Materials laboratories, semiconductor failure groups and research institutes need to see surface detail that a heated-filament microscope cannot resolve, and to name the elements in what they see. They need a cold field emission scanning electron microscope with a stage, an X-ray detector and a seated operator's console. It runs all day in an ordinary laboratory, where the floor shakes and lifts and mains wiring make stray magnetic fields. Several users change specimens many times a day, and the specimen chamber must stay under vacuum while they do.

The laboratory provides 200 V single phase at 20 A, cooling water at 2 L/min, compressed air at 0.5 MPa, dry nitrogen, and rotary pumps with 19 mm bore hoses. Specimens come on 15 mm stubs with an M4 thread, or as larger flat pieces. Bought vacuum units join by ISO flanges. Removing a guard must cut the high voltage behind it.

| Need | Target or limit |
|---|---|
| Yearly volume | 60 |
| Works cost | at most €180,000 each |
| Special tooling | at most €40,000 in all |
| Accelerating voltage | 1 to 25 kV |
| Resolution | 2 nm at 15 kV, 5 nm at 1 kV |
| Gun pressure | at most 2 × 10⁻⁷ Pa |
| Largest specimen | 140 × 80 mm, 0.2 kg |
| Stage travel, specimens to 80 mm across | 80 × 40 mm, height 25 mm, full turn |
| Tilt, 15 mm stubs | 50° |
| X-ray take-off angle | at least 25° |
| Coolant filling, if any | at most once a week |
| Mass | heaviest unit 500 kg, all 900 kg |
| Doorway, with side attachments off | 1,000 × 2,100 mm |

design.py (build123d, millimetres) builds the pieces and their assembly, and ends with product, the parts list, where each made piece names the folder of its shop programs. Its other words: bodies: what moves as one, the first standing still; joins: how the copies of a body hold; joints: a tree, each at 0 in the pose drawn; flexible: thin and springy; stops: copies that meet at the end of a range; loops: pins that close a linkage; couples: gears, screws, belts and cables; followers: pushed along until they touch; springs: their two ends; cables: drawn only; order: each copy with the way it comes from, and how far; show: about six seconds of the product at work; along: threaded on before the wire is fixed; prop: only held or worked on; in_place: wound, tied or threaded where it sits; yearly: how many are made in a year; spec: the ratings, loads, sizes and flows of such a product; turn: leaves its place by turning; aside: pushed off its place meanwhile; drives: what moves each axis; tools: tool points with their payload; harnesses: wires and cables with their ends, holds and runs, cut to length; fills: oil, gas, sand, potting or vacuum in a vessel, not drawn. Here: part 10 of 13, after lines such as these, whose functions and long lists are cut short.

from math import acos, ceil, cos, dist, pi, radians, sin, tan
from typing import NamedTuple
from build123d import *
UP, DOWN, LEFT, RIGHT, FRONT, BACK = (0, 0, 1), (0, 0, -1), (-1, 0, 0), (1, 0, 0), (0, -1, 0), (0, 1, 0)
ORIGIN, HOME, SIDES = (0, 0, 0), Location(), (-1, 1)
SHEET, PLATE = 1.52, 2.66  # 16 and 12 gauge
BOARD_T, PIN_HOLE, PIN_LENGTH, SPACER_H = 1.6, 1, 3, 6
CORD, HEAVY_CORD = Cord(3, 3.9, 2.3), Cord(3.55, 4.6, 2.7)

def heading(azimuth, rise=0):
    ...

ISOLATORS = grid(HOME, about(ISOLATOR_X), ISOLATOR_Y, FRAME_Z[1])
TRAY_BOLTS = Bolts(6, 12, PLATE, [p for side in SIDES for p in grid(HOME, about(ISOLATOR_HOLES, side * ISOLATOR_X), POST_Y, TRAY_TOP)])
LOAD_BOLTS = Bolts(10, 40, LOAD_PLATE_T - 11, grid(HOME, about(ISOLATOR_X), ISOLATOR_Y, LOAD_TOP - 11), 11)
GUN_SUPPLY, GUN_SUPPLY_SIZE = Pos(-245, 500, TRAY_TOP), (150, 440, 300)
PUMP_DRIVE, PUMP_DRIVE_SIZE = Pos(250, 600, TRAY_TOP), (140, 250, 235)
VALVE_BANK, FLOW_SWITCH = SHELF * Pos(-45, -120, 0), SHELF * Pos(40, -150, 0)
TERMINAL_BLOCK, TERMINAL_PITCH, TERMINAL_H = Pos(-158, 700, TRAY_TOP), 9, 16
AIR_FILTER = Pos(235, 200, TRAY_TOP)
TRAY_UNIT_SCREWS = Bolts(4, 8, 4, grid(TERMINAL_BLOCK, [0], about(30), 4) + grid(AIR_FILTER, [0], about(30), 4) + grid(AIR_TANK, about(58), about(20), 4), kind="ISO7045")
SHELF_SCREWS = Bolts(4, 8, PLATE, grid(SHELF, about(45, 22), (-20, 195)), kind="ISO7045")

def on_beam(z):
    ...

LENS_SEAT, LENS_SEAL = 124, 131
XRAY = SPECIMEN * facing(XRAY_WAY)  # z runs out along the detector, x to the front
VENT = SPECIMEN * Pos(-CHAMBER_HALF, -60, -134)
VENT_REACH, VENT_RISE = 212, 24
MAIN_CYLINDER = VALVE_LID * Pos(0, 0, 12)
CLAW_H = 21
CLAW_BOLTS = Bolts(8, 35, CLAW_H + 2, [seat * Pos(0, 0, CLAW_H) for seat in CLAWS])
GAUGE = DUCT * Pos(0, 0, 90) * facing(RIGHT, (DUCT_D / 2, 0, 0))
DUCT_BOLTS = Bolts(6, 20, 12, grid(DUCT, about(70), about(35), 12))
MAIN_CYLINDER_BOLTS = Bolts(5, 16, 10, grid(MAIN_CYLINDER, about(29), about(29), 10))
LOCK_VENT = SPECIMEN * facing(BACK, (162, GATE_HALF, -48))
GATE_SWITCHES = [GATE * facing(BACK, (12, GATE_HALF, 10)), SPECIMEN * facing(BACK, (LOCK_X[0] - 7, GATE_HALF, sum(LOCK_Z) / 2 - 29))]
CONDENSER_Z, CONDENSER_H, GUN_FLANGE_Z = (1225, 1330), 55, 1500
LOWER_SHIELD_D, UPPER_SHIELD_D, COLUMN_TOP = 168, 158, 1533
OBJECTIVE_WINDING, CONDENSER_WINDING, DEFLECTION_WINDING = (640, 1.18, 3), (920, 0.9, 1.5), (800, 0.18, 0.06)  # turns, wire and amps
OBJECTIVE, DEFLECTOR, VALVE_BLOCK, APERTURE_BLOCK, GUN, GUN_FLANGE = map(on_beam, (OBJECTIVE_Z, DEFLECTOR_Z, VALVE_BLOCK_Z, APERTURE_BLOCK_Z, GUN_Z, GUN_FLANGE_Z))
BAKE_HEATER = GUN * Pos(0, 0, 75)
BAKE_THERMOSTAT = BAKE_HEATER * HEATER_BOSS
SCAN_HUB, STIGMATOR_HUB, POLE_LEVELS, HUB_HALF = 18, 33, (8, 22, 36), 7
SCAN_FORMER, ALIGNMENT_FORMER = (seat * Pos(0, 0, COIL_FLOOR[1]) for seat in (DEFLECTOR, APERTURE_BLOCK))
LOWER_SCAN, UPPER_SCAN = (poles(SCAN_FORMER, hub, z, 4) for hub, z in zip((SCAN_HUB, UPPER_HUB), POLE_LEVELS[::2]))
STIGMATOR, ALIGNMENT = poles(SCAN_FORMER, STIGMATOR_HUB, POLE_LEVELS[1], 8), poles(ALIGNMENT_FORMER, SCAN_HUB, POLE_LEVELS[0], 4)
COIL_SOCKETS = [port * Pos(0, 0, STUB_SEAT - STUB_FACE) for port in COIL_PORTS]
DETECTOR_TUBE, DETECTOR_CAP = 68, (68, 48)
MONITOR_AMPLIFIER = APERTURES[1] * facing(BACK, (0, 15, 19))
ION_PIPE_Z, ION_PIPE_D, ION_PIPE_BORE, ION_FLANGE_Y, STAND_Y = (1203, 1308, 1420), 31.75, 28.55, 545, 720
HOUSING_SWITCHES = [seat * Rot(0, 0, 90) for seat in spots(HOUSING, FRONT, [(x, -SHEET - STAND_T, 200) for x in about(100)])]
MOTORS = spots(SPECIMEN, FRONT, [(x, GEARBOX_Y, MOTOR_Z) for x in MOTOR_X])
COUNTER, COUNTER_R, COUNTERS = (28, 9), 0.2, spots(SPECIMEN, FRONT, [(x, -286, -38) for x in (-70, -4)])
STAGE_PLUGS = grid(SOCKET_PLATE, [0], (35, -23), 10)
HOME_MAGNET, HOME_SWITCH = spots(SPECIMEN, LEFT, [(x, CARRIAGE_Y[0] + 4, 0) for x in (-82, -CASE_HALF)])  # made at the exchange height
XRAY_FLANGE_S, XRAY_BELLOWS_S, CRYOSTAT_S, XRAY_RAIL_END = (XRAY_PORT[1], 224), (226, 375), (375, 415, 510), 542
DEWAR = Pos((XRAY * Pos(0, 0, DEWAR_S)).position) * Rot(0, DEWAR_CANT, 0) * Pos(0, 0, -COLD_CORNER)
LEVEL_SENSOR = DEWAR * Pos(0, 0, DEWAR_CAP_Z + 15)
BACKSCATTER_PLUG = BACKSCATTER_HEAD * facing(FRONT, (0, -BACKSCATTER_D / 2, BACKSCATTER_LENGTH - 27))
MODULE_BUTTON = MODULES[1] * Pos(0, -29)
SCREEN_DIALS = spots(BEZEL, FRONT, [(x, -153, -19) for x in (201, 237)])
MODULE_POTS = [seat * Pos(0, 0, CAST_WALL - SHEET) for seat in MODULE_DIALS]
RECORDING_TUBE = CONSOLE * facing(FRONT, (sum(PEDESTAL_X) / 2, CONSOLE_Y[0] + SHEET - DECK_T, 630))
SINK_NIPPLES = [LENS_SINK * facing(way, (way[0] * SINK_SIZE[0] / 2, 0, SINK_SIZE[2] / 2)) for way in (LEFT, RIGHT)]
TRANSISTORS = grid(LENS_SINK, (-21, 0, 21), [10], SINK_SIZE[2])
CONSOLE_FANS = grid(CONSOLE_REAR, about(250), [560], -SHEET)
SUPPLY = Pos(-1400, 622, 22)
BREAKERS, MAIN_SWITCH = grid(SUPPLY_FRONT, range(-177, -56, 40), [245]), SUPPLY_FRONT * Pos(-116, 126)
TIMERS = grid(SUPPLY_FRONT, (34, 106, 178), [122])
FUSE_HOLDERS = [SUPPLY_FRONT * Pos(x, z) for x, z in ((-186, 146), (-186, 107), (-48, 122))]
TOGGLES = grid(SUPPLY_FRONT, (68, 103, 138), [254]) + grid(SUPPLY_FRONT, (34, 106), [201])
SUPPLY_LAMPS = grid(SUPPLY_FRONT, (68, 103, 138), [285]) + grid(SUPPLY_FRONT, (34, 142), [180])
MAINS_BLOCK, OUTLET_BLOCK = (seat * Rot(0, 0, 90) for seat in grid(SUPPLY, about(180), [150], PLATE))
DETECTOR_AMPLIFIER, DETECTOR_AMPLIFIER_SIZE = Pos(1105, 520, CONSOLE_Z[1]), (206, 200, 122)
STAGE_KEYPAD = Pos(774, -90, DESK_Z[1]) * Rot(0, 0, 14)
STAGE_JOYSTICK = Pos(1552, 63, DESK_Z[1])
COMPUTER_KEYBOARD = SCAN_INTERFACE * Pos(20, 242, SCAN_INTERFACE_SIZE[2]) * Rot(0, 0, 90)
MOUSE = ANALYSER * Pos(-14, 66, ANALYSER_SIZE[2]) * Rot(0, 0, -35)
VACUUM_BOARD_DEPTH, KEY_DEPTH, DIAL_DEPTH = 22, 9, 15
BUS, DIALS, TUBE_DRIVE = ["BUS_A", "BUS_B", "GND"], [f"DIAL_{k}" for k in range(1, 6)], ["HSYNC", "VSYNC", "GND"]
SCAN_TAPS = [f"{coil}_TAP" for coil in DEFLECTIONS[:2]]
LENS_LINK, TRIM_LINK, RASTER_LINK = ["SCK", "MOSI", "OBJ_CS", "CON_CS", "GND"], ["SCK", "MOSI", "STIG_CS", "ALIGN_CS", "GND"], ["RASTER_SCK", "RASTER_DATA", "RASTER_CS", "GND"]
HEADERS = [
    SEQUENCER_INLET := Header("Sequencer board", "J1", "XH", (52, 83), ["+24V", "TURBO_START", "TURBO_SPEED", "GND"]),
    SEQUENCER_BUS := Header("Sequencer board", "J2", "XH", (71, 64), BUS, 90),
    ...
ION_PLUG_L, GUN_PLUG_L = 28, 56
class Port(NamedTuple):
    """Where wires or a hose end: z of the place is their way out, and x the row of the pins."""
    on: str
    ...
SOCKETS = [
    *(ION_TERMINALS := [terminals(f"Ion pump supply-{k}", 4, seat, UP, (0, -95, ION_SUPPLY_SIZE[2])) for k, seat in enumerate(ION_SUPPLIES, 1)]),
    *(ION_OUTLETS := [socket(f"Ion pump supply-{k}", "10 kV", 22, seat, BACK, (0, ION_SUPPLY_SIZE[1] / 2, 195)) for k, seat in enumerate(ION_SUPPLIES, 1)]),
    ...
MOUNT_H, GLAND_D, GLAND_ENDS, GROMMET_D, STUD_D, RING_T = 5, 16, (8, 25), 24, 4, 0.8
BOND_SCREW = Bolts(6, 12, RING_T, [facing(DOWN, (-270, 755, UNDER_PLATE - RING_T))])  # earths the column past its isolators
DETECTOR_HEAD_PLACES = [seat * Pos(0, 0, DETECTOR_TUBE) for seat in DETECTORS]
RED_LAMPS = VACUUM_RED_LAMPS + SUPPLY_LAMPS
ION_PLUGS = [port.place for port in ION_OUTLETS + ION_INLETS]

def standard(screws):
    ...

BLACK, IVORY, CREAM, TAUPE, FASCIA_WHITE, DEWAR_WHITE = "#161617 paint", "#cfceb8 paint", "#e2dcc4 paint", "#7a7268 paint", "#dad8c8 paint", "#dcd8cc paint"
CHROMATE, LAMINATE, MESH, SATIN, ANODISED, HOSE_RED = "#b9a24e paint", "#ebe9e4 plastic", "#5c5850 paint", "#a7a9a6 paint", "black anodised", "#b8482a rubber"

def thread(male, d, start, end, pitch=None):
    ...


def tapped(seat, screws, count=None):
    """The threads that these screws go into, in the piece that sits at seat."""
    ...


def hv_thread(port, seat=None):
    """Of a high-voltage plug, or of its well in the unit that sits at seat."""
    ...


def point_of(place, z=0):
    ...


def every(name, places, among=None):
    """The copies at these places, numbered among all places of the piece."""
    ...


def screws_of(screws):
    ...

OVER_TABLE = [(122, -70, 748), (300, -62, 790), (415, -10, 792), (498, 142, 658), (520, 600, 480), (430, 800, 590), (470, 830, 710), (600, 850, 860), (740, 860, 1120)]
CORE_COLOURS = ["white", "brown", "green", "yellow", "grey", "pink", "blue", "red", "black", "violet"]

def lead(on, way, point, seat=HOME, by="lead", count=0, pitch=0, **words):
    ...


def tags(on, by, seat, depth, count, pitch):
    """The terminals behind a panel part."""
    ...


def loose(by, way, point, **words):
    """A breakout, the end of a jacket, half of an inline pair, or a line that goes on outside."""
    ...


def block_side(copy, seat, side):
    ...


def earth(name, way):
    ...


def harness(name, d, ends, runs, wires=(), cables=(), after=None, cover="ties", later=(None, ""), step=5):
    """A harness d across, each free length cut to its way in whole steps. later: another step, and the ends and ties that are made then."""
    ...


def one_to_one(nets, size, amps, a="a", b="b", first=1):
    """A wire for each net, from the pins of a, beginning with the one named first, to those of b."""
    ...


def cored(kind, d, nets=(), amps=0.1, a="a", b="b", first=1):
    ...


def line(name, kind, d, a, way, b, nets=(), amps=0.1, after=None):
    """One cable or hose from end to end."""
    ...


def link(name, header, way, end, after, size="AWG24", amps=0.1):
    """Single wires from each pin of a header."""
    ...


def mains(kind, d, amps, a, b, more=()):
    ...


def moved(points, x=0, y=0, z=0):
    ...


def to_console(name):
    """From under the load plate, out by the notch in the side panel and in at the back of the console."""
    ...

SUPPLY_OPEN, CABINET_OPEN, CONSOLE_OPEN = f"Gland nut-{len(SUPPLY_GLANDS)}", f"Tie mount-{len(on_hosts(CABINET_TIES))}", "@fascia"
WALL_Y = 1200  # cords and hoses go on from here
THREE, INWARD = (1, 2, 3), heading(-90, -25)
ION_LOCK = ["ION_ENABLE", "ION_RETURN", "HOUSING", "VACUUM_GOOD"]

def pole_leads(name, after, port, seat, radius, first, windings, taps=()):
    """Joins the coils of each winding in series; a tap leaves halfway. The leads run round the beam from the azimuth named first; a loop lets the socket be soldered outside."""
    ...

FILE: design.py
def poles_at(azimuths, *stages):
    """The coils of a winding, each with its sense: 1 is fed at its start, -1 at its finish. North and south alternate round the beam, and a second stage opposes the first."""
    return [(azimuth, stage[azimuth], (-1) ** (k + n)) for n, stage in enumerate(stages) for k, azimuth in enumerate(azimuths)]


SUPPLY_HARNESSES = [
    harness("Mains cord", 10, {"wall": loose("open", FRONT, (-1600, WALL_Y, 6)), "jacket": loose("strip", INWARD, (-1600, 845, 75)), "block": block_side("Terminal block-2", MAINS_BLOCK, 1), "earth": earth("mains", FRONT)},
            [["wall", (-1600, 1100, 12), "mains_gland", "jacket"], ["jacket", "block"], ["jacket", (-1618, 805, 45), "earth"]],
            [("L", "jacket.1 block.5", "4 mm2 brown", 13), ("N", "jacket.2 block.4", "4 mm2 blue", 13), ("PE", "jacket.3 earth.1", "4 mm2 green-yellow")],
            [mains("3x4 mains cable", 10, 13, "wall", "jacket")], SUPPLY_OPEN, "sleeve"),
    *[harness(f"Supply {panel} earth", 4, {"a": earth(f"for {panel}", start), "b": earth(panel, end)}, [["a", *moved(way, *SUPPLY.position), "b"]], [("PE", "a.1 b.1", "4 mm2 green-yellow")], after=SUPPLY_OPEN)
      for panel, start, way, end in (("front", LEFT, [(-200, -225, 14), (-210, -255, 32), (-200, -284, 44)], LEFT), ("rear", FRONT, [(212, 188, 30), (210, 220, 62), (207, 275, 80)], DOWN),
                                     ("hood", RIGHT, [(-180, 195, 30), (-165, 175, 130), (-170, 130, 230), (-205, 160, 295)], FRONT))],
    harness("Supply loom", 16, {
        "inlet": block_side("Terminal block-2", MAINS_BLOCK, -1), "outlet": block_side("Terminal block-3", OUTLET_BLOCK, -1), "transformer": BAKE_TERMINALS,
        "main": tags("Main breaker-1", "ferrule", MAIN_SWITCH, 48, 4, 11),
        **{f"breaker{k}": tags(f"Breaker-{k}", "spade 6.3", seat, 48, 4, 9) for k, seat in enumerate(BREAKERS, 1)},
        **{f"fuse{k}": tags(f"Fuse holder-{k}", "solder", seat, 30, 2, 8) for k, seat in enumerate(FUSE_HOLDERS, 1)},
        **{f"toggle{k}": tags(f"Toggle switch-{k}", "solder", seat, SHEET + 14, 2, 6) for k, seat in enumerate(TOGGLES, 1)},
        **{f"lamp{k}": tags(name, "solder", seat, VACUUM_BOARD_DEPTH + PIN_LENGTH, 2, 2.54) for k, (name, seat) in enumerate(zip(every("Red lamp", SUPPLY_LAMPS, RED_LAMPS), SUPPLY_LAMPS), 1)},
        **{f"timer{k}": tags(f"Timer-{k}", "ferrule", seat, 70, 5, 9) for k, seat in enumerate(TIMERS, 1)},
        **{f"ion{k}": port for k, port in enumerate(ION_TERMINALS, 1)},
    }, [
        ["loom_left", (-1624, 495, 200), (-1618, 451, 213), "loom_1", "loom_2", "loom_3", "loom_4", "loom_5", (-1184, 451, 213), (-1176, 495, 200), "loom_right"],
        ["loom_left", (-1620, 720, 140), "inlet"], ["loom_left", (-1615, 740, 164), "transformer"], ["loom_right", (-1180, 720, 140), "outlet"],
        *[[f"loom_{k}", part] for k, parts in enumerate(("breaker2 fuse1 fuse2", "breaker1 main breaker3 breaker4 fuse3", "toggle4 lamp4 timer1 toggle1 lamp1", "toggle2 lamp2 toggle5 timer2", "toggle3 lamp3 lamp5 timer3"), 1)
          for part in parts.split()],
        *[[tie, (x, 445, 245), (x, 460, 280), f"ion{k}"] for k, (tie, x) in enumerate((("loom_2", -1540), ("loom_3", -1420), ("loom_4", -1265)), 1)],
    ], [
        ("L", "inlet.5 main.1", "4 mm2 brown", 13), ("N", "inlet.4 main.2", "4 mm2 blue", 13),
        ("L1", "transformer.1 main.3 breaker3.1", "4 mm2 brown", 8), ("N1", "transformer.2 main.4 breaker3.2", "4 mm2 blue", 8),
        ("DISPLAY_L", "breaker3.3 inlet.2", "1.5 mm2 brown", 5), ("DISPLAY_N", "breaker3.4 inlet.1", "1.5 mm2 blue", 5),
        ("L100", "transformer.3 breaker1.1 breaker2.1 breaker4.1", "2.5 mm2 black", 10), ("N100", "transformer.4 breaker1.2 breaker2.2 breaker4.2", "2.5 mm2 white", 10),
        ("ION_L", "breaker1.3 fuse1.1 fuse2.1 fuse3.1", "1.5 mm2 black", 6), ("ION_N", "breaker1.4 ion1.2 ion2.2 ion3.2", "1.5 mm2 white", 6),
        *[(f"FUSED_{k}", f"fuse{k}.2 toggle{k}.1", "0.75 mm2 black", 2) for k in THREE], *[(f"ION_{k}", f"toggle{k}.2 ion{k}.1", "0.75 mm2 black", 2) for k in THREE],
        ("EVAC_L", "breaker2.3 outlet.1", "1.5 mm2 black", 5), ("EVAC_N", "breaker2.4 outlet.2", "1.5 mm2 white", 5),
        ("BAKE_L", "breaker4.3 toggle4.1 toggle5.1", "1.5 mm2 black", 3), ("BAKE_N", "breaker4.4 timer1.2 timer2.2 timer3.2 outlet.5", "1.5 mm2 white", 3),
        ("OUTER_ON", "toggle4.2 timer1.1", "1.5 mm2 red", 2.5), ("OUTER", "timer1.3 outlet.3", "1.5 mm2 red", 2.5),
        ("INNER_ON", "toggle5.2 timer2.1", "1.5 mm2 orange", 0.5), ("INNER_START", "timer2.3 timer3.1", "1.5 mm2 orange", 0.5), ("INNER", "timer3.3 outlet.4", "1.5 mm2 orange", 0.5),
        *[wire for k, (source, pin) in enumerate((("ion1", 3), ("ion2", 3), ("ion3", 3), ("timer1", 4), ("timer3", 4)), 1)
          for wire in one_to_one([f"PILOT_{k}", f"PILOT_{k}_RETURN"], "AWG24", 0.02, source, f"lamp{k}", pin)],
    ], after=SUPPLY_OPEN),
    harness("Console feed", 8, {
        "block": block_side("Terminal block-2", MAINS_BLOCK, 1), "earth": earth("console", FRONT), "jacket": loose("strip", INWARD, (-1550, 845, 75)),
        "far": loose("strip", RIGHT, (760, 730, 240)), "transformer": CONSOLE_PRIMARY, "floor": earth("floor", LEFT),
    }, [
        ["jacket", "console_gland", (-1530, 1030, 40), (-1400, 1090, 6), (300, 1060, 6), (560, 1000, 30), (680, 900, 220), "inlet_gland", (700, 725, 258), "far"],
        ["jacket", "block"], ["jacket", (-1530, 805, 45), "earth"], ["far", "transformer"], ["far", (780, 750, 170), "floor"],
    ], [
        ("L", "jacket.1 block.2", "1.5 mm2 brown", 5), ("N", "jacket.2 block.1", "1.5 mm2 blue", 5), ("PE", "jacket.3 earth.1", "1.5 mm2 green-yellow"),
        ("L", "far.1 transformer.1", "1.5 mm2 brown", 5), ("N", "far.2 transformer.2", "1.5 mm2 blue", 5), ("PE", "far.3 floor.1", "1.5 mm2 green-yellow"),
    ], [mains("3x1.5 mains cable", 8, 5, "jacket", "far")], SUPPLY_OPEN, "sleeve"),
    harness("Cabinet feed", 10, {
        "block": block_side("Terminal block-3", OUTLET_BLOCK, 1), "earth": earth("feed", FRONT), "jacket": loose("strip", INWARD, (-1220, 845, 75)),
        "far": loose("strip", heading(-90, 40), (-130, 730, 122)), "cabinet": block_side("Terminal block-1", TERMINAL_BLOCK, 1), "tray": earth("cabinet", RIGHT),
    }, [
        ["jacket", "feed_gland", (-1195, 1010, 45), (-1080, 1050, 6), (-350, 1040, 6), (-180, 980, 30), (-132, 880, 98), "cabinet_gland", "far"],
        ["jacket", "block"], ["jacket", (-1245, 805, 45), "earth"], ["far", (-140, 705, 150), "cabinet"], ["far", (-145, 725, 165), (-175, 748, 110), "tray"],
    ], [
        *[(net, f"{jacket}.{core} {block}.{pin}", f"1.5 mm2 {colour}", amps) for jacket, block in (("jacket", "block"), ("far", "cabinet"))
          for pin, (net, core, colour, amps) in enumerate((("L", 1, "brown", 5), ("N", 2, "blue", 5), ("OUTER", 4, "red", 2.5), ("INNER", 5, "orange", 0.5), ("BAKE_N", 6, "white", 3)), 1)],
        ("PE", "jacket.3 earth.1", "1.5 mm2 green-yellow"), ("PE", "far.3 tray.1", "1.5 mm2 green-yellow"),
    ], [mains("6x1.5 mains cable", 10, 5, "jacket", "far", [["OUTER", "4", "4", "red", 2.5], ["INNER", "5", "5", "orange", 0.5], ["BAKE_N", "6", "6", "white", 3]])], SUPPLY_OPEN, "sleeve"),
    # One pole of both housing switches enables the ion pump supplies; the other lies in series with their set-point contacts and enables the gun supply
    harness("Ion pump cables", 17, {
        **{f"{end}{k}": lead(f"Ion pump plug-{first + k}", UP, (0, 0, ION_PLUG_L), ION_PLUGS[first + k - 1], "solder", fitted_in_place=True) for end, first in (("supply", 0), ("pump", 3)) for k in THREE},
        **{f"signal{k}": port for k, port in enumerate(ION_SIGNALS, 1)}, "near": loose("strip", heading(-90, 35), point_of(SUPPLY * Pos(72, 200, 250))), "far": loose("strip", BACK, (-135, 670, 1110)),
        **{f"switch{k}": lead(f"Housing switch-{k}", UP, (2, 0, 20), seat, "solder", 3, 4) for k, seat in enumerate(HOUSING_SWITCHES, 1)},
        "floor": loose("breakout", RIGHT, (-1050, 1005, 9)), "housing": loose("breakout", UP, (-190, 570, 1100)),
    }, [
        ["floor", (-400, 1005, 9), (-200, 1010, 20), (-110, 920, 80), "ion_rail", (-108, 640, 112), (-148, 555, 200), "ion_side", (-165, 535, 740), (-180, 550, 950), "housing"],
        *[[f"supply{k}", f"ion{k}_gland", (x + 25, 1010, 170), (x + 110, 1010 - 10 * k, 30), "floor"] for k, x in zip(THREE, (-1545, -1400, -1255))],
        *[["housing", (-190 + 8 * k, 590 - 10 * k, z - 60), (-208, 615, z - 12), f"pump{k}"] for k, z in zip(THREE, ION_PIPE_Z)],
        ["near", "lock_gland", (-1305, 1025, 170), (-1200, 1020, 25), "floor"], *[["near", tuple(point_of(port.place * Pos(0, 25), 35)), f"signal{k}"] for k, port in enumerate(ION_SIGNALS, 1)],
        ["housing", (-170, 578, 1150), (-140, 615, 1135), "far"], ["far", (-115, 715, 1060), "switch1"], ["far", (-90, 705, 1125), "lock_stand", (90, 706, 1110), (112, 718, 1050), "switch2"],
    ], [
        *[(net, f"near.{pin} signal1.{pin} signal2.{pin} signal3.{pin}", f"AWG24 {CORE_COLOURS[pin - 1]}", 0.05) for pin, net in enumerate(ION_LOCK[:2], 1)],
        *[(net, pins, "AWG24 yellow", 0.1) for net, pins in (("HOUSING", "near.3 signal1.3"), ("VACUUM_1", "signal1.4 signal2.3"), ("VACUUM_2", "signal2.4 signal3.3"), ("VACUUM_GOOD", "signal3.4 near.4"),
                                                             ("HOUSING", "far.3 switch1.1"), ("VACUUM_GOOD", "far.4 switch2.1"))],
        *[(net, pins, "AWG24 white", 0.05) for net, pins in (("ION_ENABLE", "far.1 switch1.2"), ("ION_LOOP", "switch1.3 switch2.2"), ("ION_RETURN", "far.2 switch2.3"))],
    ], [*[cored("grey coax 10 kV", 8, amps=0.04, a=f"supply{k}", b=f"pump{k}") for k in THREE], cored("grey 4x0.25 screened cable", 5.5, ION_LOCK, 0.1, "near", "far")],
        after=CABINET_OPEN, later=(SUPPLY_OPEN, "supply1 supply2 supply3 signal1 signal2 signal3 ion1_gland ion2_gland ion3_gland lock_gland")),
]

CABINET_HARNESSES = [
    harness("Cabinet loom", 10, {
        "block": block_side("Terminal block-1", TERMINAL_BLOCK, -1), "earth": earth("units", RIGHT), "gun": GUN_TERMINALS,
        **{f"heater{k}": lead(f"Bake heater-{k}", DOWN, (58, 0, -15), BAKE_HEATER * Rot(0, 0, turn)) for k, turn in ((1, 140), (2, 200))},
        "band": loose("breakout", heading(215), (-56, 335, 1420)), "thermostat": lead("Bake thermostat-1", FRONT, (0, -8, 4), BAKE_THERMOSTAT),
    }, [
        ["block", "loom_side", "heater_side", (-148, 545, 650), (-150, 542, 800), (-135, 520, 1000), (-90, 480, 1350), (-45, 420, 1435), (-29, 385, 1438), (-29, 365, 1437), (-38, 346, 1430), "band"],
        ["loom_side", (-158, 735, 165), (-180, 765, 110), "earth"], ["loom_side", (-158, 725, 245), (-195, 755, 260), "gun"],
        ["band", "heater1"], ["band", (-78, 312, 1428), "thermostat"],
        ["band", (-76, 312, 1416), (-84, 280, 1418), "heater2"],
    ], [
        ("L", "block.1 gun.1", "1.5 mm2 brown", 5), ("N", "block.2 gun.2", "1.5 mm2 blue", 5), ("PE", "earth.1 gun.3", "1.5 mm2 green-yellow"),
        ("INNER", "block.4 gun.4", "1.5 mm2 orange", 0.5), ("BAKE_N", "block.5 gun.5", "1.5 mm2 white", 0.5),
        *[(net, pins, "AWG18 PTFE red", 2.5) for net, pins in (("OUTER", "block.3 thermostat.1"), ("OUTER_HEAT", "thermostat.2 heater1.1 heater2.1"))],
        ("BAKE_N", "block.5 heater1.2 heater2.2", "AWG18 PTFE white", 2.5), ("PE", "earth.1 heater1.3", "AWG18 PTFE green-yellow"),
    ], after=CABINET_OPEN, cover="sleeve"),

    harness("Column earth", 4, {"tray": earth("column", LEFT), "plate": Port(screws_of(BOND_SCREW)[0], "ring M6", Plane(point_of(BOND_SCREW.places[0], -RING_T), DOWN, LEFT).location)},
            [["tray", (-290, 755, 100), (-310, 765, 150), "bond_1", "bond_2", (-315, 752, 580), (-310, 750, 690), "plate"]], [("PE", "tray.1 plate.1", "4 mm2 green-yellow")], after=CABINET_OPEN),
    harness("Drive mains cable", 7, {"gun": GUN_LOOP, "drive": DRIVE_TERMINALS}, [["gun", (-190, 772, 200), (0, 775, 178), (180, 770, 175), "drive"]], cables=[mains("3x1.5 mains cable", 7, 3.5, "gun", "drive")], after=CABINET_OPEN),
    line("High-voltage cable", "grey 30 kV cable", 22, lead("Gun plug-1", UP, (0, 0, GUN_PLUG_L), GUN_OUTLET.place, "mould"),
         [(-20, 718, 378), (70, 715, 455), (120, 645, 540), (125, 590, 660), (125, 585, 800), (110, 578, 1000), (50, 566, 1140), (42, 566, 1300), (38, 570, 1440),
         (26, 603, 1550), (26, 605, 1600), (12, 595, 1720), (-20, 530, 1815), (-30, 420, 1785), (-20, 305, 1670)], lead("Cable head-1", UP, (0, 0, 42), on_beam(COLUMN_TOP), "mould"), amps=3, after=CABINET_OPEN),
    line("Pump cable", "8x0.75 pump cable", 8, DRIVE_OUTLET, [(80, 715, 205), (55, 775, 225), (5, 785, 245)], TURBO_SOCKET, amps=3.5, after=CABINET_OPEN),
    link("Drive lead", SEQUENCER_INLET, [(285, 715, 378), (285, 765, 335)], DRIVE_CONTROL, CABINET_OPEN, "AWG22", 1.2),
    line("Gun control cable", "grey 4x0.14 screened cable", 4.4, GUN_HEADER, [(165, 690, 395), (80, 770, 440), (-100, 775, 480), (-205, 715, 480)], GUN_CONTROL, GUN_HEADER.nets, after=CABINET_OPEN),
    link("Valve lead", VALVE_HEADER, [(195, 495, 385), (228, 455, 388)], BANK_SOCKET, CABINET_OPEN, amps=0.4),
    link("Flow switch lead", FLOW_HEADER, [(268, 470, 385)], lead("Water flow switch-1", BACK, (0, 20, 60), FLOW_SWITCH), CABINET_OPEN),
    link("Air switch lead", AIR_HEADER, [(300, 485, 368), (310, 420, 340), "air_shelf", (308, 280, 335), (280, 255, 270)], lead("Air filter regulator-1", BACK, (0, 23, 130), AIR_FILTER), CABINET_OPEN),
    *[link(f"{name} gauge lead", header, way, head, CABINET_OPEN) for name, header, way, head in zip(
        ("Chamber", "Airlock", "Foreline"), PIRANI_HEADERS, ([(130, 545, 400), (30, 500, 478)], [(150, 500, 430), (150, 430, 560)], [(142, 652, 372), (118, 660, 330), (122, 650, 268)]), PIRANI_HEADS)],
    link("Control strip lead", STRIP_HEADER, [(305, 500, 450), (280, 330, 580), (160, 190, 645), "strip_rail"], VACUUM_INLET, "@vacuum panel", amps=0.3),
    harness("Interlock loom", 5, {
        "board": COLUMN_HEADER, "fork": loose("breakout", UP, (-145, 508, 830)), "gauge": lead("Penning gauge-1", UP, (0, 0, 52), GAUGE), "reeds": lead("Main cylinder-1", BACK, (0, 30, 60), MAIN_CYLINDER),
        "upper": loose("breakout", BACK, (-115, 640, 990)), **{f"switch{k}": lead(f"Housing switch-{k}", UP, (-6, 0, 20), seat, "solder") for k, seat in enumerate(HOUSING_SWITCHES, 1)},
    }, [
        ["board", (200, 510, 450), (100, 500, 620), (20, 495, 705), "column_plate", (-115, 500, 705), (-143, 506, 740), "fork", (-140, 560, 940), "upper"],
        ["fork", "gauge"], ["upper", (-60, 675, 1010), "reeds"], ["upper", "switch1"], ["upper", (-95, 700, 1070), "switch_stand", (70, 708, 1085), "switch2"],
    ], [
        *one_to_one(COLUMN_HEADER.nets[:3], "AWG24", 0.1, "board", "gauge"), *one_to_one(COLUMN_HEADER.nets[3:6], "AWG24", 0.1, "board", "reeds", 4),
        ("HV_PERMIT", "board.7 switch1.1", "AWG24 yellow", 0.1), ("HV_ENABLE", "switch2.1 board.8", "AWG24 yellow", 0.1),
    ], after=CABINET_OPEN),
    harness("Chamber loom", 4, {
        "board": CHAMBER_HEADER, "fork": loose("breakout", UP, (150, 430, 800)), "vent": lead("Vent valve-1", BACK, (-VENT_REACH, 7.5, VENT_RISE + 10), VENT),
        **{f"reed{k}": lead(f"Reed switch-{k}", UP, (0, 0, 14), seat) for k, seat in enumerate(GATE_SWITCHES, 1)}, "lock": lead("Lock vent valve-1", UP, (0, 0, 30), LOCK_VENT),
    }, [
        ["board", (280, 540, 450), (60, 480, 640), (5, 472, 700), "chamber_plate"], ["chamber_plate", (100, 462, 715), (122, 458, 745), "fork"], ["fork", (158, 418, 920), "reed1"], ["fork", (170, 415, 880), "reed2"], ["fork", (146, 428, 880), "lock"],
        ["chamber_plate", (-110, 475, 712), (-160, 495, 722), (-170, 490, 770), (-175, 400, 790), (-178, 250, 805), (-230, 228, 816), (-340, 232, 818), "vent"],
    ], [wire for k, part in enumerate(("reed1", "reed2", "vent")) for wire in one_to_one(CHAMBER_HEADER.nets[2 * k:2 * k + 2], "AWG24", 0.1, "board", part, 1 + 2 * k)]
        + [("GATE_SHUT", "reed1.2 lock.1", "AWG24 brown", 0.1), ("LOCK_VENT", "board.7 lock.2", "AWG24 green", 0.1)], after=CABINET_OPEN),
]

HOSES = [
    line("Air inlet", "blue PU hose", 6, loose("open", FRONT, (-25, WALL_Y, 4)), [(-25, 1100, 16), (-25, 960, 60), "air_rail", (20, 620, 70), "air_floor", (95, 260, 110), (160, 202, 210)], REGULATOR_PORTS[0], after=CABINET_OPEN),
    line("Reservoir tube", "yellow PU hose", 6, REGULATOR_PORTS[1], [(315, 190, 221), (335, 135, 221)], TANK_PORTS[0], after=CABINET_OPEN),
    line("Air feed", "yellow PU hose", 6, TANK_PORTS[1], [(228, 135, 325), (200, 240, 352)], BANK_INLET, after=CABINET_OPEN),
    line("Airlock valve tube", "yellow PU hose", 4, BANK_PORTS[0], [(200, 325, 510), (208, 305, 570)], ACTUATOR_PORTS[1], after=CABINET_OPEN),
    line("Roughing valve tube", "yellow PU hose", 4, BANK_PORTS[1], [(165, 385, 445), (80, 398, 480)], ACTUATOR_PORTS[0], after=CABINET_OPEN),
    line("Foreline valve tube", "yellow PU hose", 4, BANK_PORTS[4], [(160, 455, 440), (112, 510, 380), (105, 570, 320)], ACTUATOR_PORTS[2], after=CABINET_OPEN),
    harness("Column air tubes", 10, {
        **dict(zip(("gun_open", "main_open", "gun_shut", "main_shut"), BANK_PORTS[2:4] + RETURN_PORTS)), **dict(zip(("gun1", "gun2", "main1", "main2"), GUN_VALVE_PORTS + CYLINDER_PORTS)),
        "bank": loose("breakout", UP, (140, 415, 480)), "fork": loose("breakout", UP, (-165, 505, 920)), "slot": loose("breakout", BACK, (-52, 410, 1215)),
    }, [
        ["bank", (100, 412, 600), (20, 410, 700), "air_plate", (-130, 450, 695), (-160, 508, 715), (-165, 508, 800), "fork", (-120, 490, 1080), (-60, 450, 1190), "slot"],
        ["gun_open", "bank"], ["main_open", "bank"], ["gun_shut", (135, 398, 375), "bank"], ["main_shut", (135, 418, 375), "bank"], ["fork", (-125, 570, 975), "main1"], ["fork", (-125, 565, 1040), "main2"],
        ["slot", (-72, 380, 1255), (-125, 358, 1268), "gun1"], ["slot", (-72, 384, 1245), (-145, 375, 1270), "gun2"],
    ], cables=[cored(f"{colour} PU hose", 4, a=f"{valve}_{way}", b=f"{valve}{k}") for valve, colour in (("gun", "blue"), ("main", "yellow")) for k, way in ((1, "open"), (2, "shut"))], after=CABINET_OPEN),
    line("Water inlet", "grey PU hose", 10, loose("open", FRONT, (-70, WALL_Y, 6)), [(-70, 1100, 20), (-70, 960, 60), "water_rail", (-74, 720, 130), (-85, 745, 200), (-80, 735, 245)], TURBO_WATER[0], after=CABINET_OPEN),
    line("Pump water hose", "grey PU hose", 10, TURBO_WATER[1], [(100, 440, 255), (150, 300, 270), (215, 255, 310), (262, 280, 355)], FLOW_INLET, after=CABINET_OPEN),
    line("Console water hose", "grey PU hose", 10, lead("Water flow switch-1", UP, (0, 0, 145), FLOW_SWITCH, "fitting"),
         [(300, 385, 530), (355, 450, 470), (358, 640, 220), (368, 725, 145), (410, 747, 137), (490, 770, 110), (600, 900, 10), (1250, 920, 10), (1385, 875, 110), (1397, 800, 135), (1395, 660, 115)], lead("Hose fitting-1", UP, (0, 0, 22), SINK_NIPPLES[0], "fitting")),
    line("Water drain", "grey PU hose", 10, lead("Hose fitting-2", UP, (0, 0, 22), SINK_NIPPLES[1], "fitting"), [(1599, 660, 115), (1597, 800, 135), (1597, 900, 90), (1597, 1060, 10)], loose("open", FRONT, (1597, WALL_Y, 6))),
]

LENS_LEADS = {"OBJ": (lead("Objective coil-1", UP, (0, 47, -12), DEFLECTOR), [(-18, 330, 1080), (-18, 368, 1080), (-10, 385, 1115)], (8, 392, 1085), OBJECTIVE_WINDING[2]),
              **{f"CON{k}": (lead(f"Condenser coil-{k}", BACK, (0, 50, 26), on_beam(z)), [(-18, 366, z + 26), (5, 385, z + 22)], (18, 392, z - 15), CONDENSER_WINDING[2]) for k, z in enumerate(CONDENSER_Z, 1)}}
COLUMN_HARNESSES = [
    pole_leads("Scan coil leads", "@scan coils", 0, SCAN_FORMER * Pos(0, 0, POLE_LEVELS[0] + 5), 32, 135, {
        "SCAN_X": poles_at((180, 0), LOWER_SCAN, UPPER_SCAN), "SCAN_Y": poles_at((270, 90), LOWER_SCAN, UPPER_SCAN),
        "STIG_X": poles_at((180, 270, 0, 90), STIGMATOR), "STIG_Y": poles_at((135, 225, 315, 45), STIGMATOR)}, SCAN_TAPS),
    pole_leads("Alignment coil leads", "@alignment coils", 1, ALIGNMENT_FORMER * Pos(0, 0, 2), 25, 180, {"ALIGN_X": poles_at((180, 0), ALIGNMENT), "ALIGN_Y": poles_at((270, 90), ALIGNMENT)}),
    *[harness(f"{lens} coil lead", 3, {"coil": coil, "plug": loose("Micro-Fit 2", UP, at, mates=f"Lens cable.{lens}", fitted_in_place=True)}, [["coil", *way, "plug"]],
              one_to_one(["+24V", lens], "AWG20 PTFE", amps, "coil", "plug"), after=CABINET_OPEN) for lens, (coil, way, at, amps) in LENS_LEADS.items()],
    harness("Lens cable", 7, {"board": LENS_HEADER, **{lens: loose("Micro-Fit 2", DOWN, at, mates=f"{lens} coil lead.plug") for lens, (_, _, at, _) in LENS_LEADS.items()}}, [
        ["lens_chamber", (66, 398, 950), "lens_foot", (120, 415, 830), (131, 462, 775), (132, 468, 735), (165, 462, 712), "lens_plate", (290, 500, 660), (275, 610, 530), *to_console("lens"), "lens_row", "lens_end", (1280, 350, 350), "board"],
        ["lens_chamber", "OBJ"], ["lens_chamber", (28, 392, 1120), "CON1"], ["lens_chamber", (32, 392, 1200), "CON2"],
    ], [wire for k, (lens, (*_, amps)) in enumerate(LENS_LEADS.items()) for wire in one_to_one(["+24V", lens], "AWG20", amps, "board", lens, 1 + 2 * k)],
        after=CABINET_OPEN, cover="sleeve", later=(CONSOLE_OPEN, "lens_inlet lens_row lens_end board")),
    harness("Scan cables", 9, {
        **dict(zip(("scan", "align"), COIL_HEADERS)), "fork": loose("breakout", UP, (-110, 500, 1010)),
        **{f"port{k}": lead(f"Coil socket-{k}", UP, ORIGIN, seat, "push-pull 12") for k, seat in enumerate(COIL_SOCKETS, 1)},
    }, [
        ["fork", (-142, 524, 800), (-135, 524, 715), (-70, 520, 690), "scan_plate", (180, 535, 680), (255, 620, 550), *to_console("scan"), "scan_row", "scan_end"],
        ["scan_end", (1112, 365, 360), "scan"], ["scan_end", (1145, 365, 355), "align"], ["fork", (-70, 465, 1105), "port1"], ["fork", (-75, 470, 1200), (-55, 410, 1280), (-75, 380, 1290), (-120, 392, 1297), "port2"],
    ], cables=[cored("grey 10x0.14 screened cable", 5.8, COIL_HEADERS[0].nets, DEFLECTION_WINDING[2], "scan", "port1"), cored("grey 4x0.14 screened cable", 4.4, COIL_HEADERS[1].nets, DEFLECTION_WINDING[2], "align", "port2")],
        after=CABINET_OPEN, later=(CONSOLE_OPEN, "scan_inlet scan_row scan_end scan align")),
    harness("Detector cables", 11, {
        **dict(zip(("upper", "lower"), DETECTOR_HEADERS)), "monitor": MONITOR_HEADER, "fork": loose("breakout", UP, (122, 484, 750)), "amplifier": lead("Monitor amplifier-1", LEFT, (-24, 10, 50), MONITOR_AMPLIFIER),
        "head1": lead("Detector head-1", FRONT, (0, -DETECTOR_CAP[0] / 2, 20), DETECTOR_HEAD_PLACES[0]), "head2": lead("Detector head-2", LEFT, (-DETECTOR_CAP[0] / 2, 0, 40), DETECTOR_HEAD_PLACES[1]),
    }, [
        ["fork", (160, 488, 700), "detector_plate", (280, 530, 675), (270, 620, 565), *to_console("detector"), "detector_row", "detector_end"],
        *[["detector_end", (x, 365, 372), end] for end, x in (("upper", 942), ("lower", 962), ("monitor", 982))],
        ["fork", (165, 445, 800), (215, 420, 930), (205, 350, 1080), "head1"], ["fork", (110, 510, 900), (55, 505, 988), "head2"], ["fork", (85, 450, 900), (55, 420, 1100), (58, 388, 1190), (100, 372, 1240), (125, 335, 1330), "amplifier"],
    ], cables=[*[cored("grey 4x0.25 screened cable", 5.5, header.nets, 0.1, a, b) for header, a, b in zip(DETECTOR_HEADERS, ("upper", "lower"), ("head1", "head2"))],
               cored("3x0.14 screened cable", 4, MONITOR_HEADER.nets, 0.1, "monitor", "amplifier")], after=CABINET_OPEN, later=(CONSOLE_OPEN, "detector_inlet detector_row detector_end upper lower monitor")),
    line("Bus cable", "3x0.25 screened cable", 5, SEQUENCER_BUS, [(285, 655, 470), *to_console("bus")[:-3], (670, 600, 420), (668, 370, 545), "bus_rail", (742, 355, 535), (770, 390, 450)], PROCESSOR_BUS, BUS, after=CONSOLE_OPEN),
    harness("Stage cables", 7, {
        "current": CURRENT_HEADER, "home": HOME_HEADER, "inside": loose("breakout", RIGHT, (770, 400, 385)),
        "reed": lead("Reed switch-3", UP, (0, 0, 14), HOME_SWITCH), **{f"plug{k}": lead(f"Stage plug-{k}", UP, (0, 0, 30), seat, "M12 6", keyed="A and B coding") for k, seat in enumerate(STAGE_PLUGS, 1)},
    }, [
        ["stage_case", (105, -25, 795), *moved(OVER_TABLE[1:5], y=12, z=-4), (560, 800, 420), (640, 870, 395), "stage_inlet", (690, 470, 385), "inside"], ["inside", "current"], ["inside", "home"],
        ["stage_case", (85, 110, 803), (135, 122, 840), (160, 95, 920), "plug1"], ["stage_case", (85, 105, 803), (130, 112, 825), (155, 92, 868), "plug2"],
        ["stage_case", (50, 100, 803), (-125, 80, 805), (-140, 42, 860), (-152, 42, 935), "reed"],
    ], cables=[cored("white 2x0.14 screened cable", 4, CURRENT_HEADER.nets, 0.01, "current", "plug1"), cored("white 1x0.14 screened cable", 3, HOME_HEADER.nets[:1], 0.01, "home", "plug2"),
               cored("white 2x0.14 cable", 3, HOME_HEADER.nets[1:], 0.01, "home", "reed", 2)], after=CABINET_OPEN, later=(CONSOLE_OPEN, "stage_inlet current home")),
]

CONSOLE_HARNESSES = [
    harness("Transformer leads", 5, {"a": CONSOLE_SECONDARY, "logic": DC_INLETS[0], "lens": DC_INLETS[1]}, [["a", (1005, 635, 315), "logic", (1137, 655, 315), "lens"]],
            [("L100", "a.1 logic.1 lens.1", "2.5 mm2 black", 8), ("N100", "a.2 logic.2 lens.2", "2.5 mm2 white", 8)], after=CONSOLE_OPEN),
    *[harness(f"{name} supply leads", 5, {"supply": port, "a": a, "b": b}, [["supply", way, "a"], ["supply", "b"]],
              [(net, f"supply.{first + k} {end}.{1 + k}", f"AWG16 {colour}", amps) for end, header, first, amps in (("a", a, 1, loads[0]), ("b", b, 3, loads[1])) for k, (net, colour) in enumerate(zip(header.nets, ("red", "black")))], after=CONSOLE_OPEN)
      for name, port, a, b, way, loads in (("Logic", DC_OUTLETS[0], PROCESSOR_INLET, IMAGE_INLET, (960, 420, 390), (2, 0.6)), ("Lens", DC_OUTLETS[1], SCAN_INLET, LENS_INLET, (1240, 410, 385), (1.2, 6)))],
    link("Image link", IMAGE_OUTLET, [], IMAGE_BUS, CONSOLE_OPEN),
    link("Raster link", RASTER_OUTLET, [], RASTER_INLET, CONSOLE_OPEN),
    harness("Lens and trim links", 6, {"a": LENS_OUTLET, "b": LENS_SET, "c": TRIM_OUTLET, "d": TRIM_INLET},
            [["a", (885, 345, 650), "link_left", "link_right", (1240, 335, 655), "b"], ["c", "link_left"], ["link_right", "d"]],
            one_to_one(LENS_LINK, "AWG24", 0.1) + one_to_one(TRIM_LINK, "AWG24", 0.1, "c", "d"), after=CONSOLE_OPEN),
    harness("Sink leads", 7, {"board": SINK_HEADER, "fork": loose("breakout", BACK, (1497, 510, 125)), **{f"q{k}": lead(f"Pass transistor-{k}", FRONT, (0, -29, 2.7), seat, "solder", 3, 5.45) for k, seat in enumerate(TRANSISTORS, 1)}},
            [["board", (1430, 400, 330), (1485, 450, 160), "fork"], *[["fork", f"q{k}"] for k in THREE]],
            [wire for k in range(3) for wire in one_to_one(SINK_HEADER.nets[3 * k:3 * k + 3], "AWG20", 3, "board", f"q{k + 1}", 1 + 3 * k)], after=CONSOLE_OPEN, cover="ties"),
    harness("Display loom", 8, {
        "supply": TUBE_OUTLET, "screen": SCREEN_HEADER, **{f"video{k}": header for k, header in enumerate(TUBE_HEADERS[:2], 1)}, **{f"tube{k}": port for k, port in enumerate(TUBE_SOCKETS, 1)},
        "deck": loose("breakout", RIGHT, (1330, 680, 765)), **{f"dial{k}": tags(f"Potentiometer-{len(MODULE_POTS) + k}", "solder", seat, DIAL_DEPTH + PIN_LENGTH, 3, 5) for k, seat in enumerate(SCREEN_DIALS, 1)},
    }, [
        ["video_deck", (1230, 550, 712), "tube_deck", (1375, 665, 722), (1375, 675, 758), "deck"], ["supply", (1280, 655, 500), (1255, 660, 690), "tube_deck"],
        *[[end, (x, 410, 670), "video_deck"] for end, x in (("video1", 990), ("video2", 1005), ("screen", 1060))],
        ["deck", (1200, 690, 745), "tube_stand", (985, 695, 790), (945, 670, 880), "tube1"], ["deck", (1280, 660, 810), (1255, 630, 885), "tube2"],
        ["deck", (1300, 600, 745), "dial_deck"], *[["dial_deck", (x + 40, 395, 800), (x, 365, 852), f"dial{k}"] for k, x in ((1, 1171), (2, 1207))],
    ], [
        *[wire for k, header in enumerate(TUBE_HEADERS[:2], 1) for wire in one_to_one(header.nets, "AWG22", 0.05, f"video{k}", f"tube{k}")],
        ("+24V", "supply.1 tube2.5 tube1.5", "AWG20 red", 2.5), ("GND", "supply.2 tube2.6 tube1.6", "AWG20 black", 2.5),
        ("+5V", "screen.1 dial1.1 dial2.1", "AWG26 red", 0.01), ("BRIGHTNESS", "screen.2 dial1.2", "AWG26 white", 0.01), ("CONTRAST", "screen.3 dial2.2", "AWG26 grey", 0.01), ("GND", "screen.4 dial1.3 dial2.3", "AWG26 black", 0.01),
    ], after=CONSOLE_OPEN, later=("Screen knob-2", "dial1 dial2")),
    harness("Recording tube lead", 5, {"tube": lead("Recording tube-1", FRONT, (0, -25, 60), RECORDING_TUBE), "video": TUBE_HEADERS[2], "supply": TUBE_OUTLET},
            [["tube", (1546, 215, 520), (1546, 270, 480), (1510, 345, 470), (1445, 335, 400), "tube_plate"], ["tube_plate", (1370, 420, 400), (1335, 600, 340), "supply"], ["tube_plate", (1350, 400, 480), (1120, 400, 620), "video"]],
            [*one_to_one(TUBE_HEADERS[2].nets, "AWG22", 0.05, "video", "tube"), ("+24V", "supply.1 tube.5", "AWG20 red", 0.8), ("GND", "supply.2 tube.6", "AWG20 black", 0.8)], after=CONSOLE_OPEN),
    harness("Fan leads", 4, {"supply": TUBE_OUTLET, **{f"fan{k}": lead(f"Fan-{k}", BACK, (0, 60, -30), seat) for k, seat in enumerate(CONSOLE_FANS, 1)}},
            [["supply", (1280, 690, 450), (1160, 700, 690), "fan_deck"], ["fan_deck", (1330, 735, 675), "fan1"], ["fan_deck", (940, 740, 675), "fan2"]],
            [("+24V", "fan1.1 supply.3 fan2.1", "AWG22 red", 0.2), ("GND", "fan1.2 supply.4 fan2.2", "AWG22 black", 0.2)], after=CONSOLE_OPEN),
    harness("Module loom", 5, {
        "board": MODULE_HEADER, "fork": loose("breakout", UP, (1380, 440, 870)), "button": tags("Green button-2", "solder", MODULE_BUTTON, VACUUM_BOARD_DEPTH + PIN_LENGTH, 4, 2.54),
        **{f"dial{k}": tags(f"Potentiometer-{k}", "solder", seat, DIAL_DEPTH + PIN_LENGTH, 3, 5) for k, seat in enumerate(MODULE_POTS, 1)},
    }, [
        ["board", (825, 345, 670), "panel_left", "panel_right", (1400, 420, 690), (1410, 600, 700), (1405, 630, 740), (1390, 520, 790), "fork"], ["fork", "button"], *[["fork", f"dial{k}"] for k in range(1, 6)],
    ], [
        ("+5V", "board.1 dial1.1 dial2.1 dial3.1 dial4.1 dial5.1 button.3", "AWG26 red", 0.03), ("GND", "board.9 dial1.3 dial2.3 dial3.3 dial4.3 dial5.3 button.2", "AWG26 black", 0.03),
        *[(net, f"board.{1 + k} dial{k}.2", "AWG26 white", 0.01) for k, net in enumerate(DIALS, 1)], ("AUTO", "board.7 button.1", "AWG26 green", 0.01), ("AUTO_LAMP", "board.8 button.4", "AWG26 yellow", 0.02),
    ], after=CONSOLE_OPEN),
    harness("Operator cable", 5, {"a": OPERATOR_HEADER, "b": OPERATOR_INLET},
            [["a", (830, 400, 640), (1250, 520, 680), (1440, 600, 690), (1440, 628, 720), (1432, 600, 738), "panel_deck", (1452, 400, 752), (1454, 345, 757), (1440, 302, 770), "operator_case", (1362, 295, 760), "b"]],
            one_to_one(OPERATOR_HEADER.nets, "AWG22", 1), after="Operator board-1", cover="grey sleeve", later=("@operator panel", "panel_deck a")),
]

ACCESSORY_HARNESSES = [
    line("X-ray cable", "12x0.25 screened cable", 12, lead("X ray preamplifier-1", UP, (0, 0, CRYOSTAT_S[2] + 48), XRAY),
         [(-565, 285, 1225), (-575, 290, 1160), (-542, 300, 1043), (-508, 330, 883), (-470, 400, 700), (-450, 740, 230), (-370, 945, 50), (-150, 1060, 30), (1600, 1080, 22), (1830, 970, 140)], ANALYSER_SOCKETS[1]),
    line("Nitrogen sensor lead", "2x0.14 cable", 3, lead("Level sensor-1", FRONT, (0, -4, 4), LEVEL_SENSOR),
         [*[point_of(DEWAR * Pos(p)) for p in ((-5, -70, 436), (-15, -116, 385), (-20, -116, 150), (-5, -116, 0))], (-378, 200, 1093), (-398, 205, 1050), (-440, 215, 1150), (-470, 240, 1205)],
         lead("X ray preamplifier-1", RIGHT, (10, 0, CRYOSTAT_S[2] + 12), XRAY)),
    line("Backscatter cable", "8x0.25 screened cable", 7, lead("Backscatter plug-1", UP, (0, 0, 34), BACKSCATTER_PLUG, "M12 8"),
         [(-460, 105, 800), (-470, 200, 600), (-450, 400, 300), (-430, 860, 90), (-250, 960, 110), (600, 950, 200), (1000, 870, 1000), (1040, 820, 1165)], AMPLIFIER_SOCKETS[1]),
    line("Backscatter video cable", "2x0.14 screened cable", 4, lead("Detector amplifier-1", FRONT, (-74, -6, 51), DETECTOR_AMPLIFIER, "mould"),
         [(1020, 482, 1160), (999, 500, 1136), (999, 795, 1137), (1002, 835, 1110), (1020, 850, 490), (1022, 800, 430), (1022, 500, 400)], BACKSCATTER_HEADER, BACKSCATTER_HEADER.nets),
    *[line(f"{axis} motor cable", "grey 8x0.14 cable", 6, lead(f"Stage motor-{k + 1}", FRONT, (0, -24, 15), seat),
           [*moved(OVER_TABLE, y=-7 * k, z=4 * k), (755 + 45 * k, 865, 1165)], CONTROLLER_SOCKETS[2 + k], amps=0.5) for k, (axis, seat) in enumerate(zip("XY", MOTORS))],
    harness("Counter lead", 3, {"a": CONTROLLER_SOCKETS[4], **{f"counter{k}": lead(f"Position counter-{k}", DOWN, (0, 0, -12), seat) for k, seat in enumerate(COUNTERS, 1)}},
            [["counter1", (-70, 32, 912), (-40, 32, 912), "counter2"], ["counter2", (-5, 32, 912), (92, 32, 912), (125, 15, 860), (150, -30, 795), *moved(OVER_TABLE[1:], y=6, z=6), (845, 865, 1165), "a"]],
            [(net, f"a.{k} counter2.{k} counter1.{k}", "AWG28 white", 0.1) for k, net in enumerate(("+5V", "POSITION", "GND"), 1)], after="Position counter-2", cover="twisted", later=("Motor controller-1", "a")),
    line("Keypad cable", "grey 6x0.14 cable", 4, lead("Stage keypad-1", BACK, (-40, 142, 15), STAGE_KEYPAD), [(660, 76, 770), (612, 100, 750), (590, 400, 560), (605, 840, 800), (700, 850, 1130)], CONTROLLER_SOCKETS[1]),
    line("Joystick cable", "6x0.14 cable", 4, lead("Stage joystick-1", BACK, (60, 181, 20), STAGE_JOYSTICK), [(1660, 300, 775), (1685, 420, 800), (1690, 830, 760), (1200, 880, 1000), (920, 860, 1160)], CONTROLLER_SOCKETS[5]),
    line("Monitor cable", "HDMI cable", 6, COMPUTER_SOCKETS[1], [(2055, 560, 330), (2040, 820, 480), (1760, 900, 640), (1690, 820, 1000), (1672, 770, 1150), (1575, 690, 1165)], MONITOR_SOCKETS[1]),
    line("Keyboard cable", "USB cable", 4, lead("Computer keyboard-1", FRONT, (120, -82, 9), COMPUTER_KEYBOARD), [(2070, 560, 680), (2130, 450, 560), (2110, 500, 400)], COMPUTER_SOCKETS[2]),
    line("Mouse cable", "USB cable", 3, lead("Mouse-1", BACK, (0, 52, 4), MOUSE), [(1930, 160, 652), (2015, 190, 650), (2060, 260, 480), (2070, 470, 385), (2120, 500, 320)], COMPUTER_SOCKETS[3]),
    line("Interface cable", "9x0.14 screened cable", 6, INTERFACE_SOCKETS[1], [(1905, 790, 660), (1880, 880, 600)], ANALYSER_SOCKETS[2], amps=0.4, after="Scan interface-1"),
    line("External scan cable", "3x0.14 screened cable", 4.2, EXTERNAL_HEADER, [(1192, 500, 400), (1192, 800, 430), (1260, 860, 430), (1680, 850, 520), (1790, 790, 660), (1855, 710, 663)], INTERFACE_SOCKETS[0], EXTERNAL_HEADER.nets, after="Scan interface-1"),
    *[line(f"{name} cord", "3x0.75 mains cable", 6, port, [*way, (x, 1150, 6)], loose("open", FRONT, (x, WALL_Y, 4)), amps=amps) for name, port, way, x, amps in (
        ("Analyser", ANALYSER_SOCKETS[0], [(1942, 950, 20)], 1942, 2), ("Computer", COMPUTER_SOCKETS[0], [(2143, 600, 10)], 2143, 1.4),
        ("Monitor", MONITOR_SOCKETS[0], [(1425, 700, 1160), (1440, 825, 1140), (1490, 850, 300), (1500, 950, 40)], 1500, 0.2),
        ("Controller", CONTROLLER_SOCKETS[0], [(958, 890, 1100), (950, 870, 300), (950, 980, 40)], 950, 0.3),
        ("Amplifier", AMPLIFIER_SOCKETS[0], [(1165, 840, 1120), (1130, 840, 300), (1120, 980, 40)], 1120, 0.1))],
]

product = {
    "name": "Field emission scanning electron microscope",
    "yearly": 60,
    "pieces": {
        "Cross rail": {"folder": "cross_rail", "material": "mild steel S235", "finish": BLACK},
        "Frame post": {"folder": "frame_post", "material": "mild steel S235", "finish": BLACK},
        "Side rail": {"folder": "side_rail", "material": "mild steel S235", "finish": BLACK},
        "Base tie": {"folder": "base_tie", "material": "mild steel S235", "finish": BLACK},
        "Skid": {"folder": "skid", "material": "pine", "finish": "pine"},
        "Floor tray": {"folder": "floor_tray", "material": "steel DC01", "finish": CHROMATE},
        "Panel bracket": {"folder": "panel_bracket", "material": "steel DC01", "finish": IVORY},
        "Cap screw M6x12": {"bought": standard(TRAY_BOLTS)},
        "Gun supply": {"bought": "high-voltage module 30 kV with 6.5 kV extraction and flash supplies, 100 V 80 W, mains looped through", "material": "steel DC01", "grams": 22000, "finish": CHROMATE, "threads": hv_thread(GUN_OUTLET, GUN_SUPPLY)},
        "Turbo pump drive": {"bought": "turbomolecular pump controller 100 V 350 W, with a 24 V 2 A output", "material": "steel DC01", "grams": 7000, "finish": CHROMATE, "threads": tapped(PUMP_DRIVE, SHELF_SCREWS)},
        "Terminal block": {"bought": "finger-safe terminal block IP20, 5-way 250 V 20 A", "material": "bakelite", "grams": 40, "finish": "black plastic"},
        "Air filter regulator": {"bought": "air filter regulator G1/4 0.5 MPa with pressure switch", "material": "aluminium 6061-T6", "grams": 350, "finish": "aluminium"},
        "Pan screw M4x8": {"bought": standard(TRAY_UNIT_SCREWS)},
        "Shelf": {"folder": "shelf", "material": "steel DC01", "finish": CHROMATE},
        "Board spacer": {"bought": f"nylon spacer 6 x 3.4 x {SPACER_H}", "material": "PA6", "grams": 0.2, "finish": "white plastic"},
        "Sequencer board": {"folder": "sequencer_board", "material": "FR4", "finish": "green plastic"},
        "Solenoid valve bank": {"bought": "manifold of five 5/2 solenoid valves 24 V 2 W", "material": "aluminium 6061-T6", "grams": 650, "finish": "black plastic"},
        "Water flow switch": {"bought": "water flow switch 1 to 3 L/min 24 V", "material": "brass C360", "grams": 450, "finish": "stainless steel"},
        "Isolator": {"bought": "air-spring vibration isolator 100 kg, M10", "material": "aluminium 6061-T6", "grams": 900, "finish": BLACK, "threads": tapped(ISOLATORS[0], LOAD_BOLTS, 1)},
        "Load plate": {"folder": "load_plate", "material": "mild steel S235", "finish": BLACK},
        "Cap screw M10x40": {"bought": standard(LOAD_BOLTS)},
        "Chamber": {"folder": "chamber", "material": "mild steel S235", "finish": CREAM, "inside": "nickel"},
        "X ray port": {"folder": "x_ray_port", "material": "stainless steel 304", "finish": CREAM},
        "Backscatter port": {"folder": "backscatter_port", "material": "stainless steel 304", "finish": "stainless steel"},
        "Vent pipe": {"folder": "vent_pipe", "material": "stainless steel 304", "finish": "stainless steel"},
        "Guide bush": {"bought": "self-lubricating bronze bush 20 x 24 x 25", "material": "phosphor bronze", "grams": 30, "finish": "bronze"},
        "Vent valve": {"bought": "vent valve with filter and 1/4 inch compression socket, 24 V 2 W", "material": "stainless steel 304", "grams": 50, "finish": "stainless steel"},
        "Duct seal": {"bought": f"ORING 92.5x{HEAVY_CORD.d}", "material": "rubber FKM", "finish": "black rubber"},
        "Main valve body": {"folder": "main_valve_body", "material": "stainless steel 304", "finish": "stainless steel"},
        "Pump spool": {"folder": "pump_spool", "material": "stainless steel 304", "finish": "stainless steel"},
        "Spool flange": {"folder": "spool_flange", "material": "stainless steel 304", "finish": "stainless steel"},
        "Pump duct": {"folder": "pump_duct", "material": "stainless steel 304", "finish": "stainless steel"},
        "Duct flange": {"folder": "duct_flange", "material": "stainless steel 304", "finish": "stainless steel"},
        "Roughing pipe": {"folder": "roughing_pipe", "material": "stainless steel 304", "finish": "stainless steel"},
        "Penning gauge": {"bought": "Penning gauge head 2 kV with weld stub", "material": "stainless steel 304", "grams": 450, "finish": "stainless steel"},
        "Cap screw M6x20": {"bought": standard(DUCT_BOLTS)},
        "Lens seal": {"bought": f"ORING {LENS_SEAL - CORD.d}x{CORD.d}", "material": "rubber FKM", "finish": "black rubber"},
        "Main valve lid": {"folder": "main_valve_lid", "material": "stainless steel 304", "finish": "stainless steel"},

        "Main cylinder": {"bought": "air cylinder 50 bore x 80 stroke with two reed switches", "material": "aluminium 6061-T6", "grams": 700, "finish": "aluminium"},
        "Main cylinder rod": {"bought": "air cylinder 50 bore x 80 stroke with two reed switches", "material": "stainless steel 304", "grams": 280, "finish": "chrome", "threads": [thread(True, 10, (0, 0, 14), (0, 0, 24))]},
        "Cap screw M5x16": {"bought": standard(MAIN_CYLINDER_BOLTS)},
        "Main valve disc": {"folder": "main_valve_disc", "material": "stainless steel 304", "finish": "stainless steel"},
        "Centring ring": {"bought": "ISO 100 centring ring with FKM O-ring", "material": "aluminium 6061-T6", "grams": 60, "finish": "aluminium"},
        "Pump damper": {"bought": "vibration damper ISO-K 100", "material": "stainless steel 304", "grams": 1700, "finish": "stainless steel"},
        "Damper jacket": {"bought": "vibration damper ISO-K 100", "material": "silicone", "grams": 300, "finish": "#8c2a1e rubber"},
        "Damper band": {"bought": "worm-drive hose clip 120-140 x 10", "material": "stainless steel 304", "grams": 35, "finish": "stainless steel"},
        "Plain claw": {"bought": "ISO-K claw with a plain hole", "material": "stainless steel 304", "grams": 54, "finish": "zinc steel"},
        "Tapped claw": {"bought": "ISO-K claw tapped M8", "material": "stainless steel 304", "grams": 54, "finish": "zinc steel", "threads": [thread(False, 8, (0, 0, 2), (0, 0, CLAW_H))]},
        "Cap screw M8x35": {"bought": standard(CLAW_BOLTS)},
        "Turbo pump": {"bought": "turbomolecular pump 300 L/s, ISO-K 100 inlet, KF25 outlet, water cooled", "material": "stainless steel 304", "grams": 12000, "finish": "stainless steel"},
        "Foreline valve": {"bought": "air-operated angle valve KF25 with Pirani head", "material": "stainless steel 304", "grams": 600, "finish": "stainless steel"},
        "Foreline clamp": {"bought": "hinged KF25 clamp with wing nut", "material": "aluminium 6061-T6", "grams": 30, "finish": "aluminium"},
        "Foreline clamp jaw": {"bought": "hinged KF25 clamp with wing nut", "material": "aluminium 6061-T6", "grams": 40, "finish": "aluminium"},
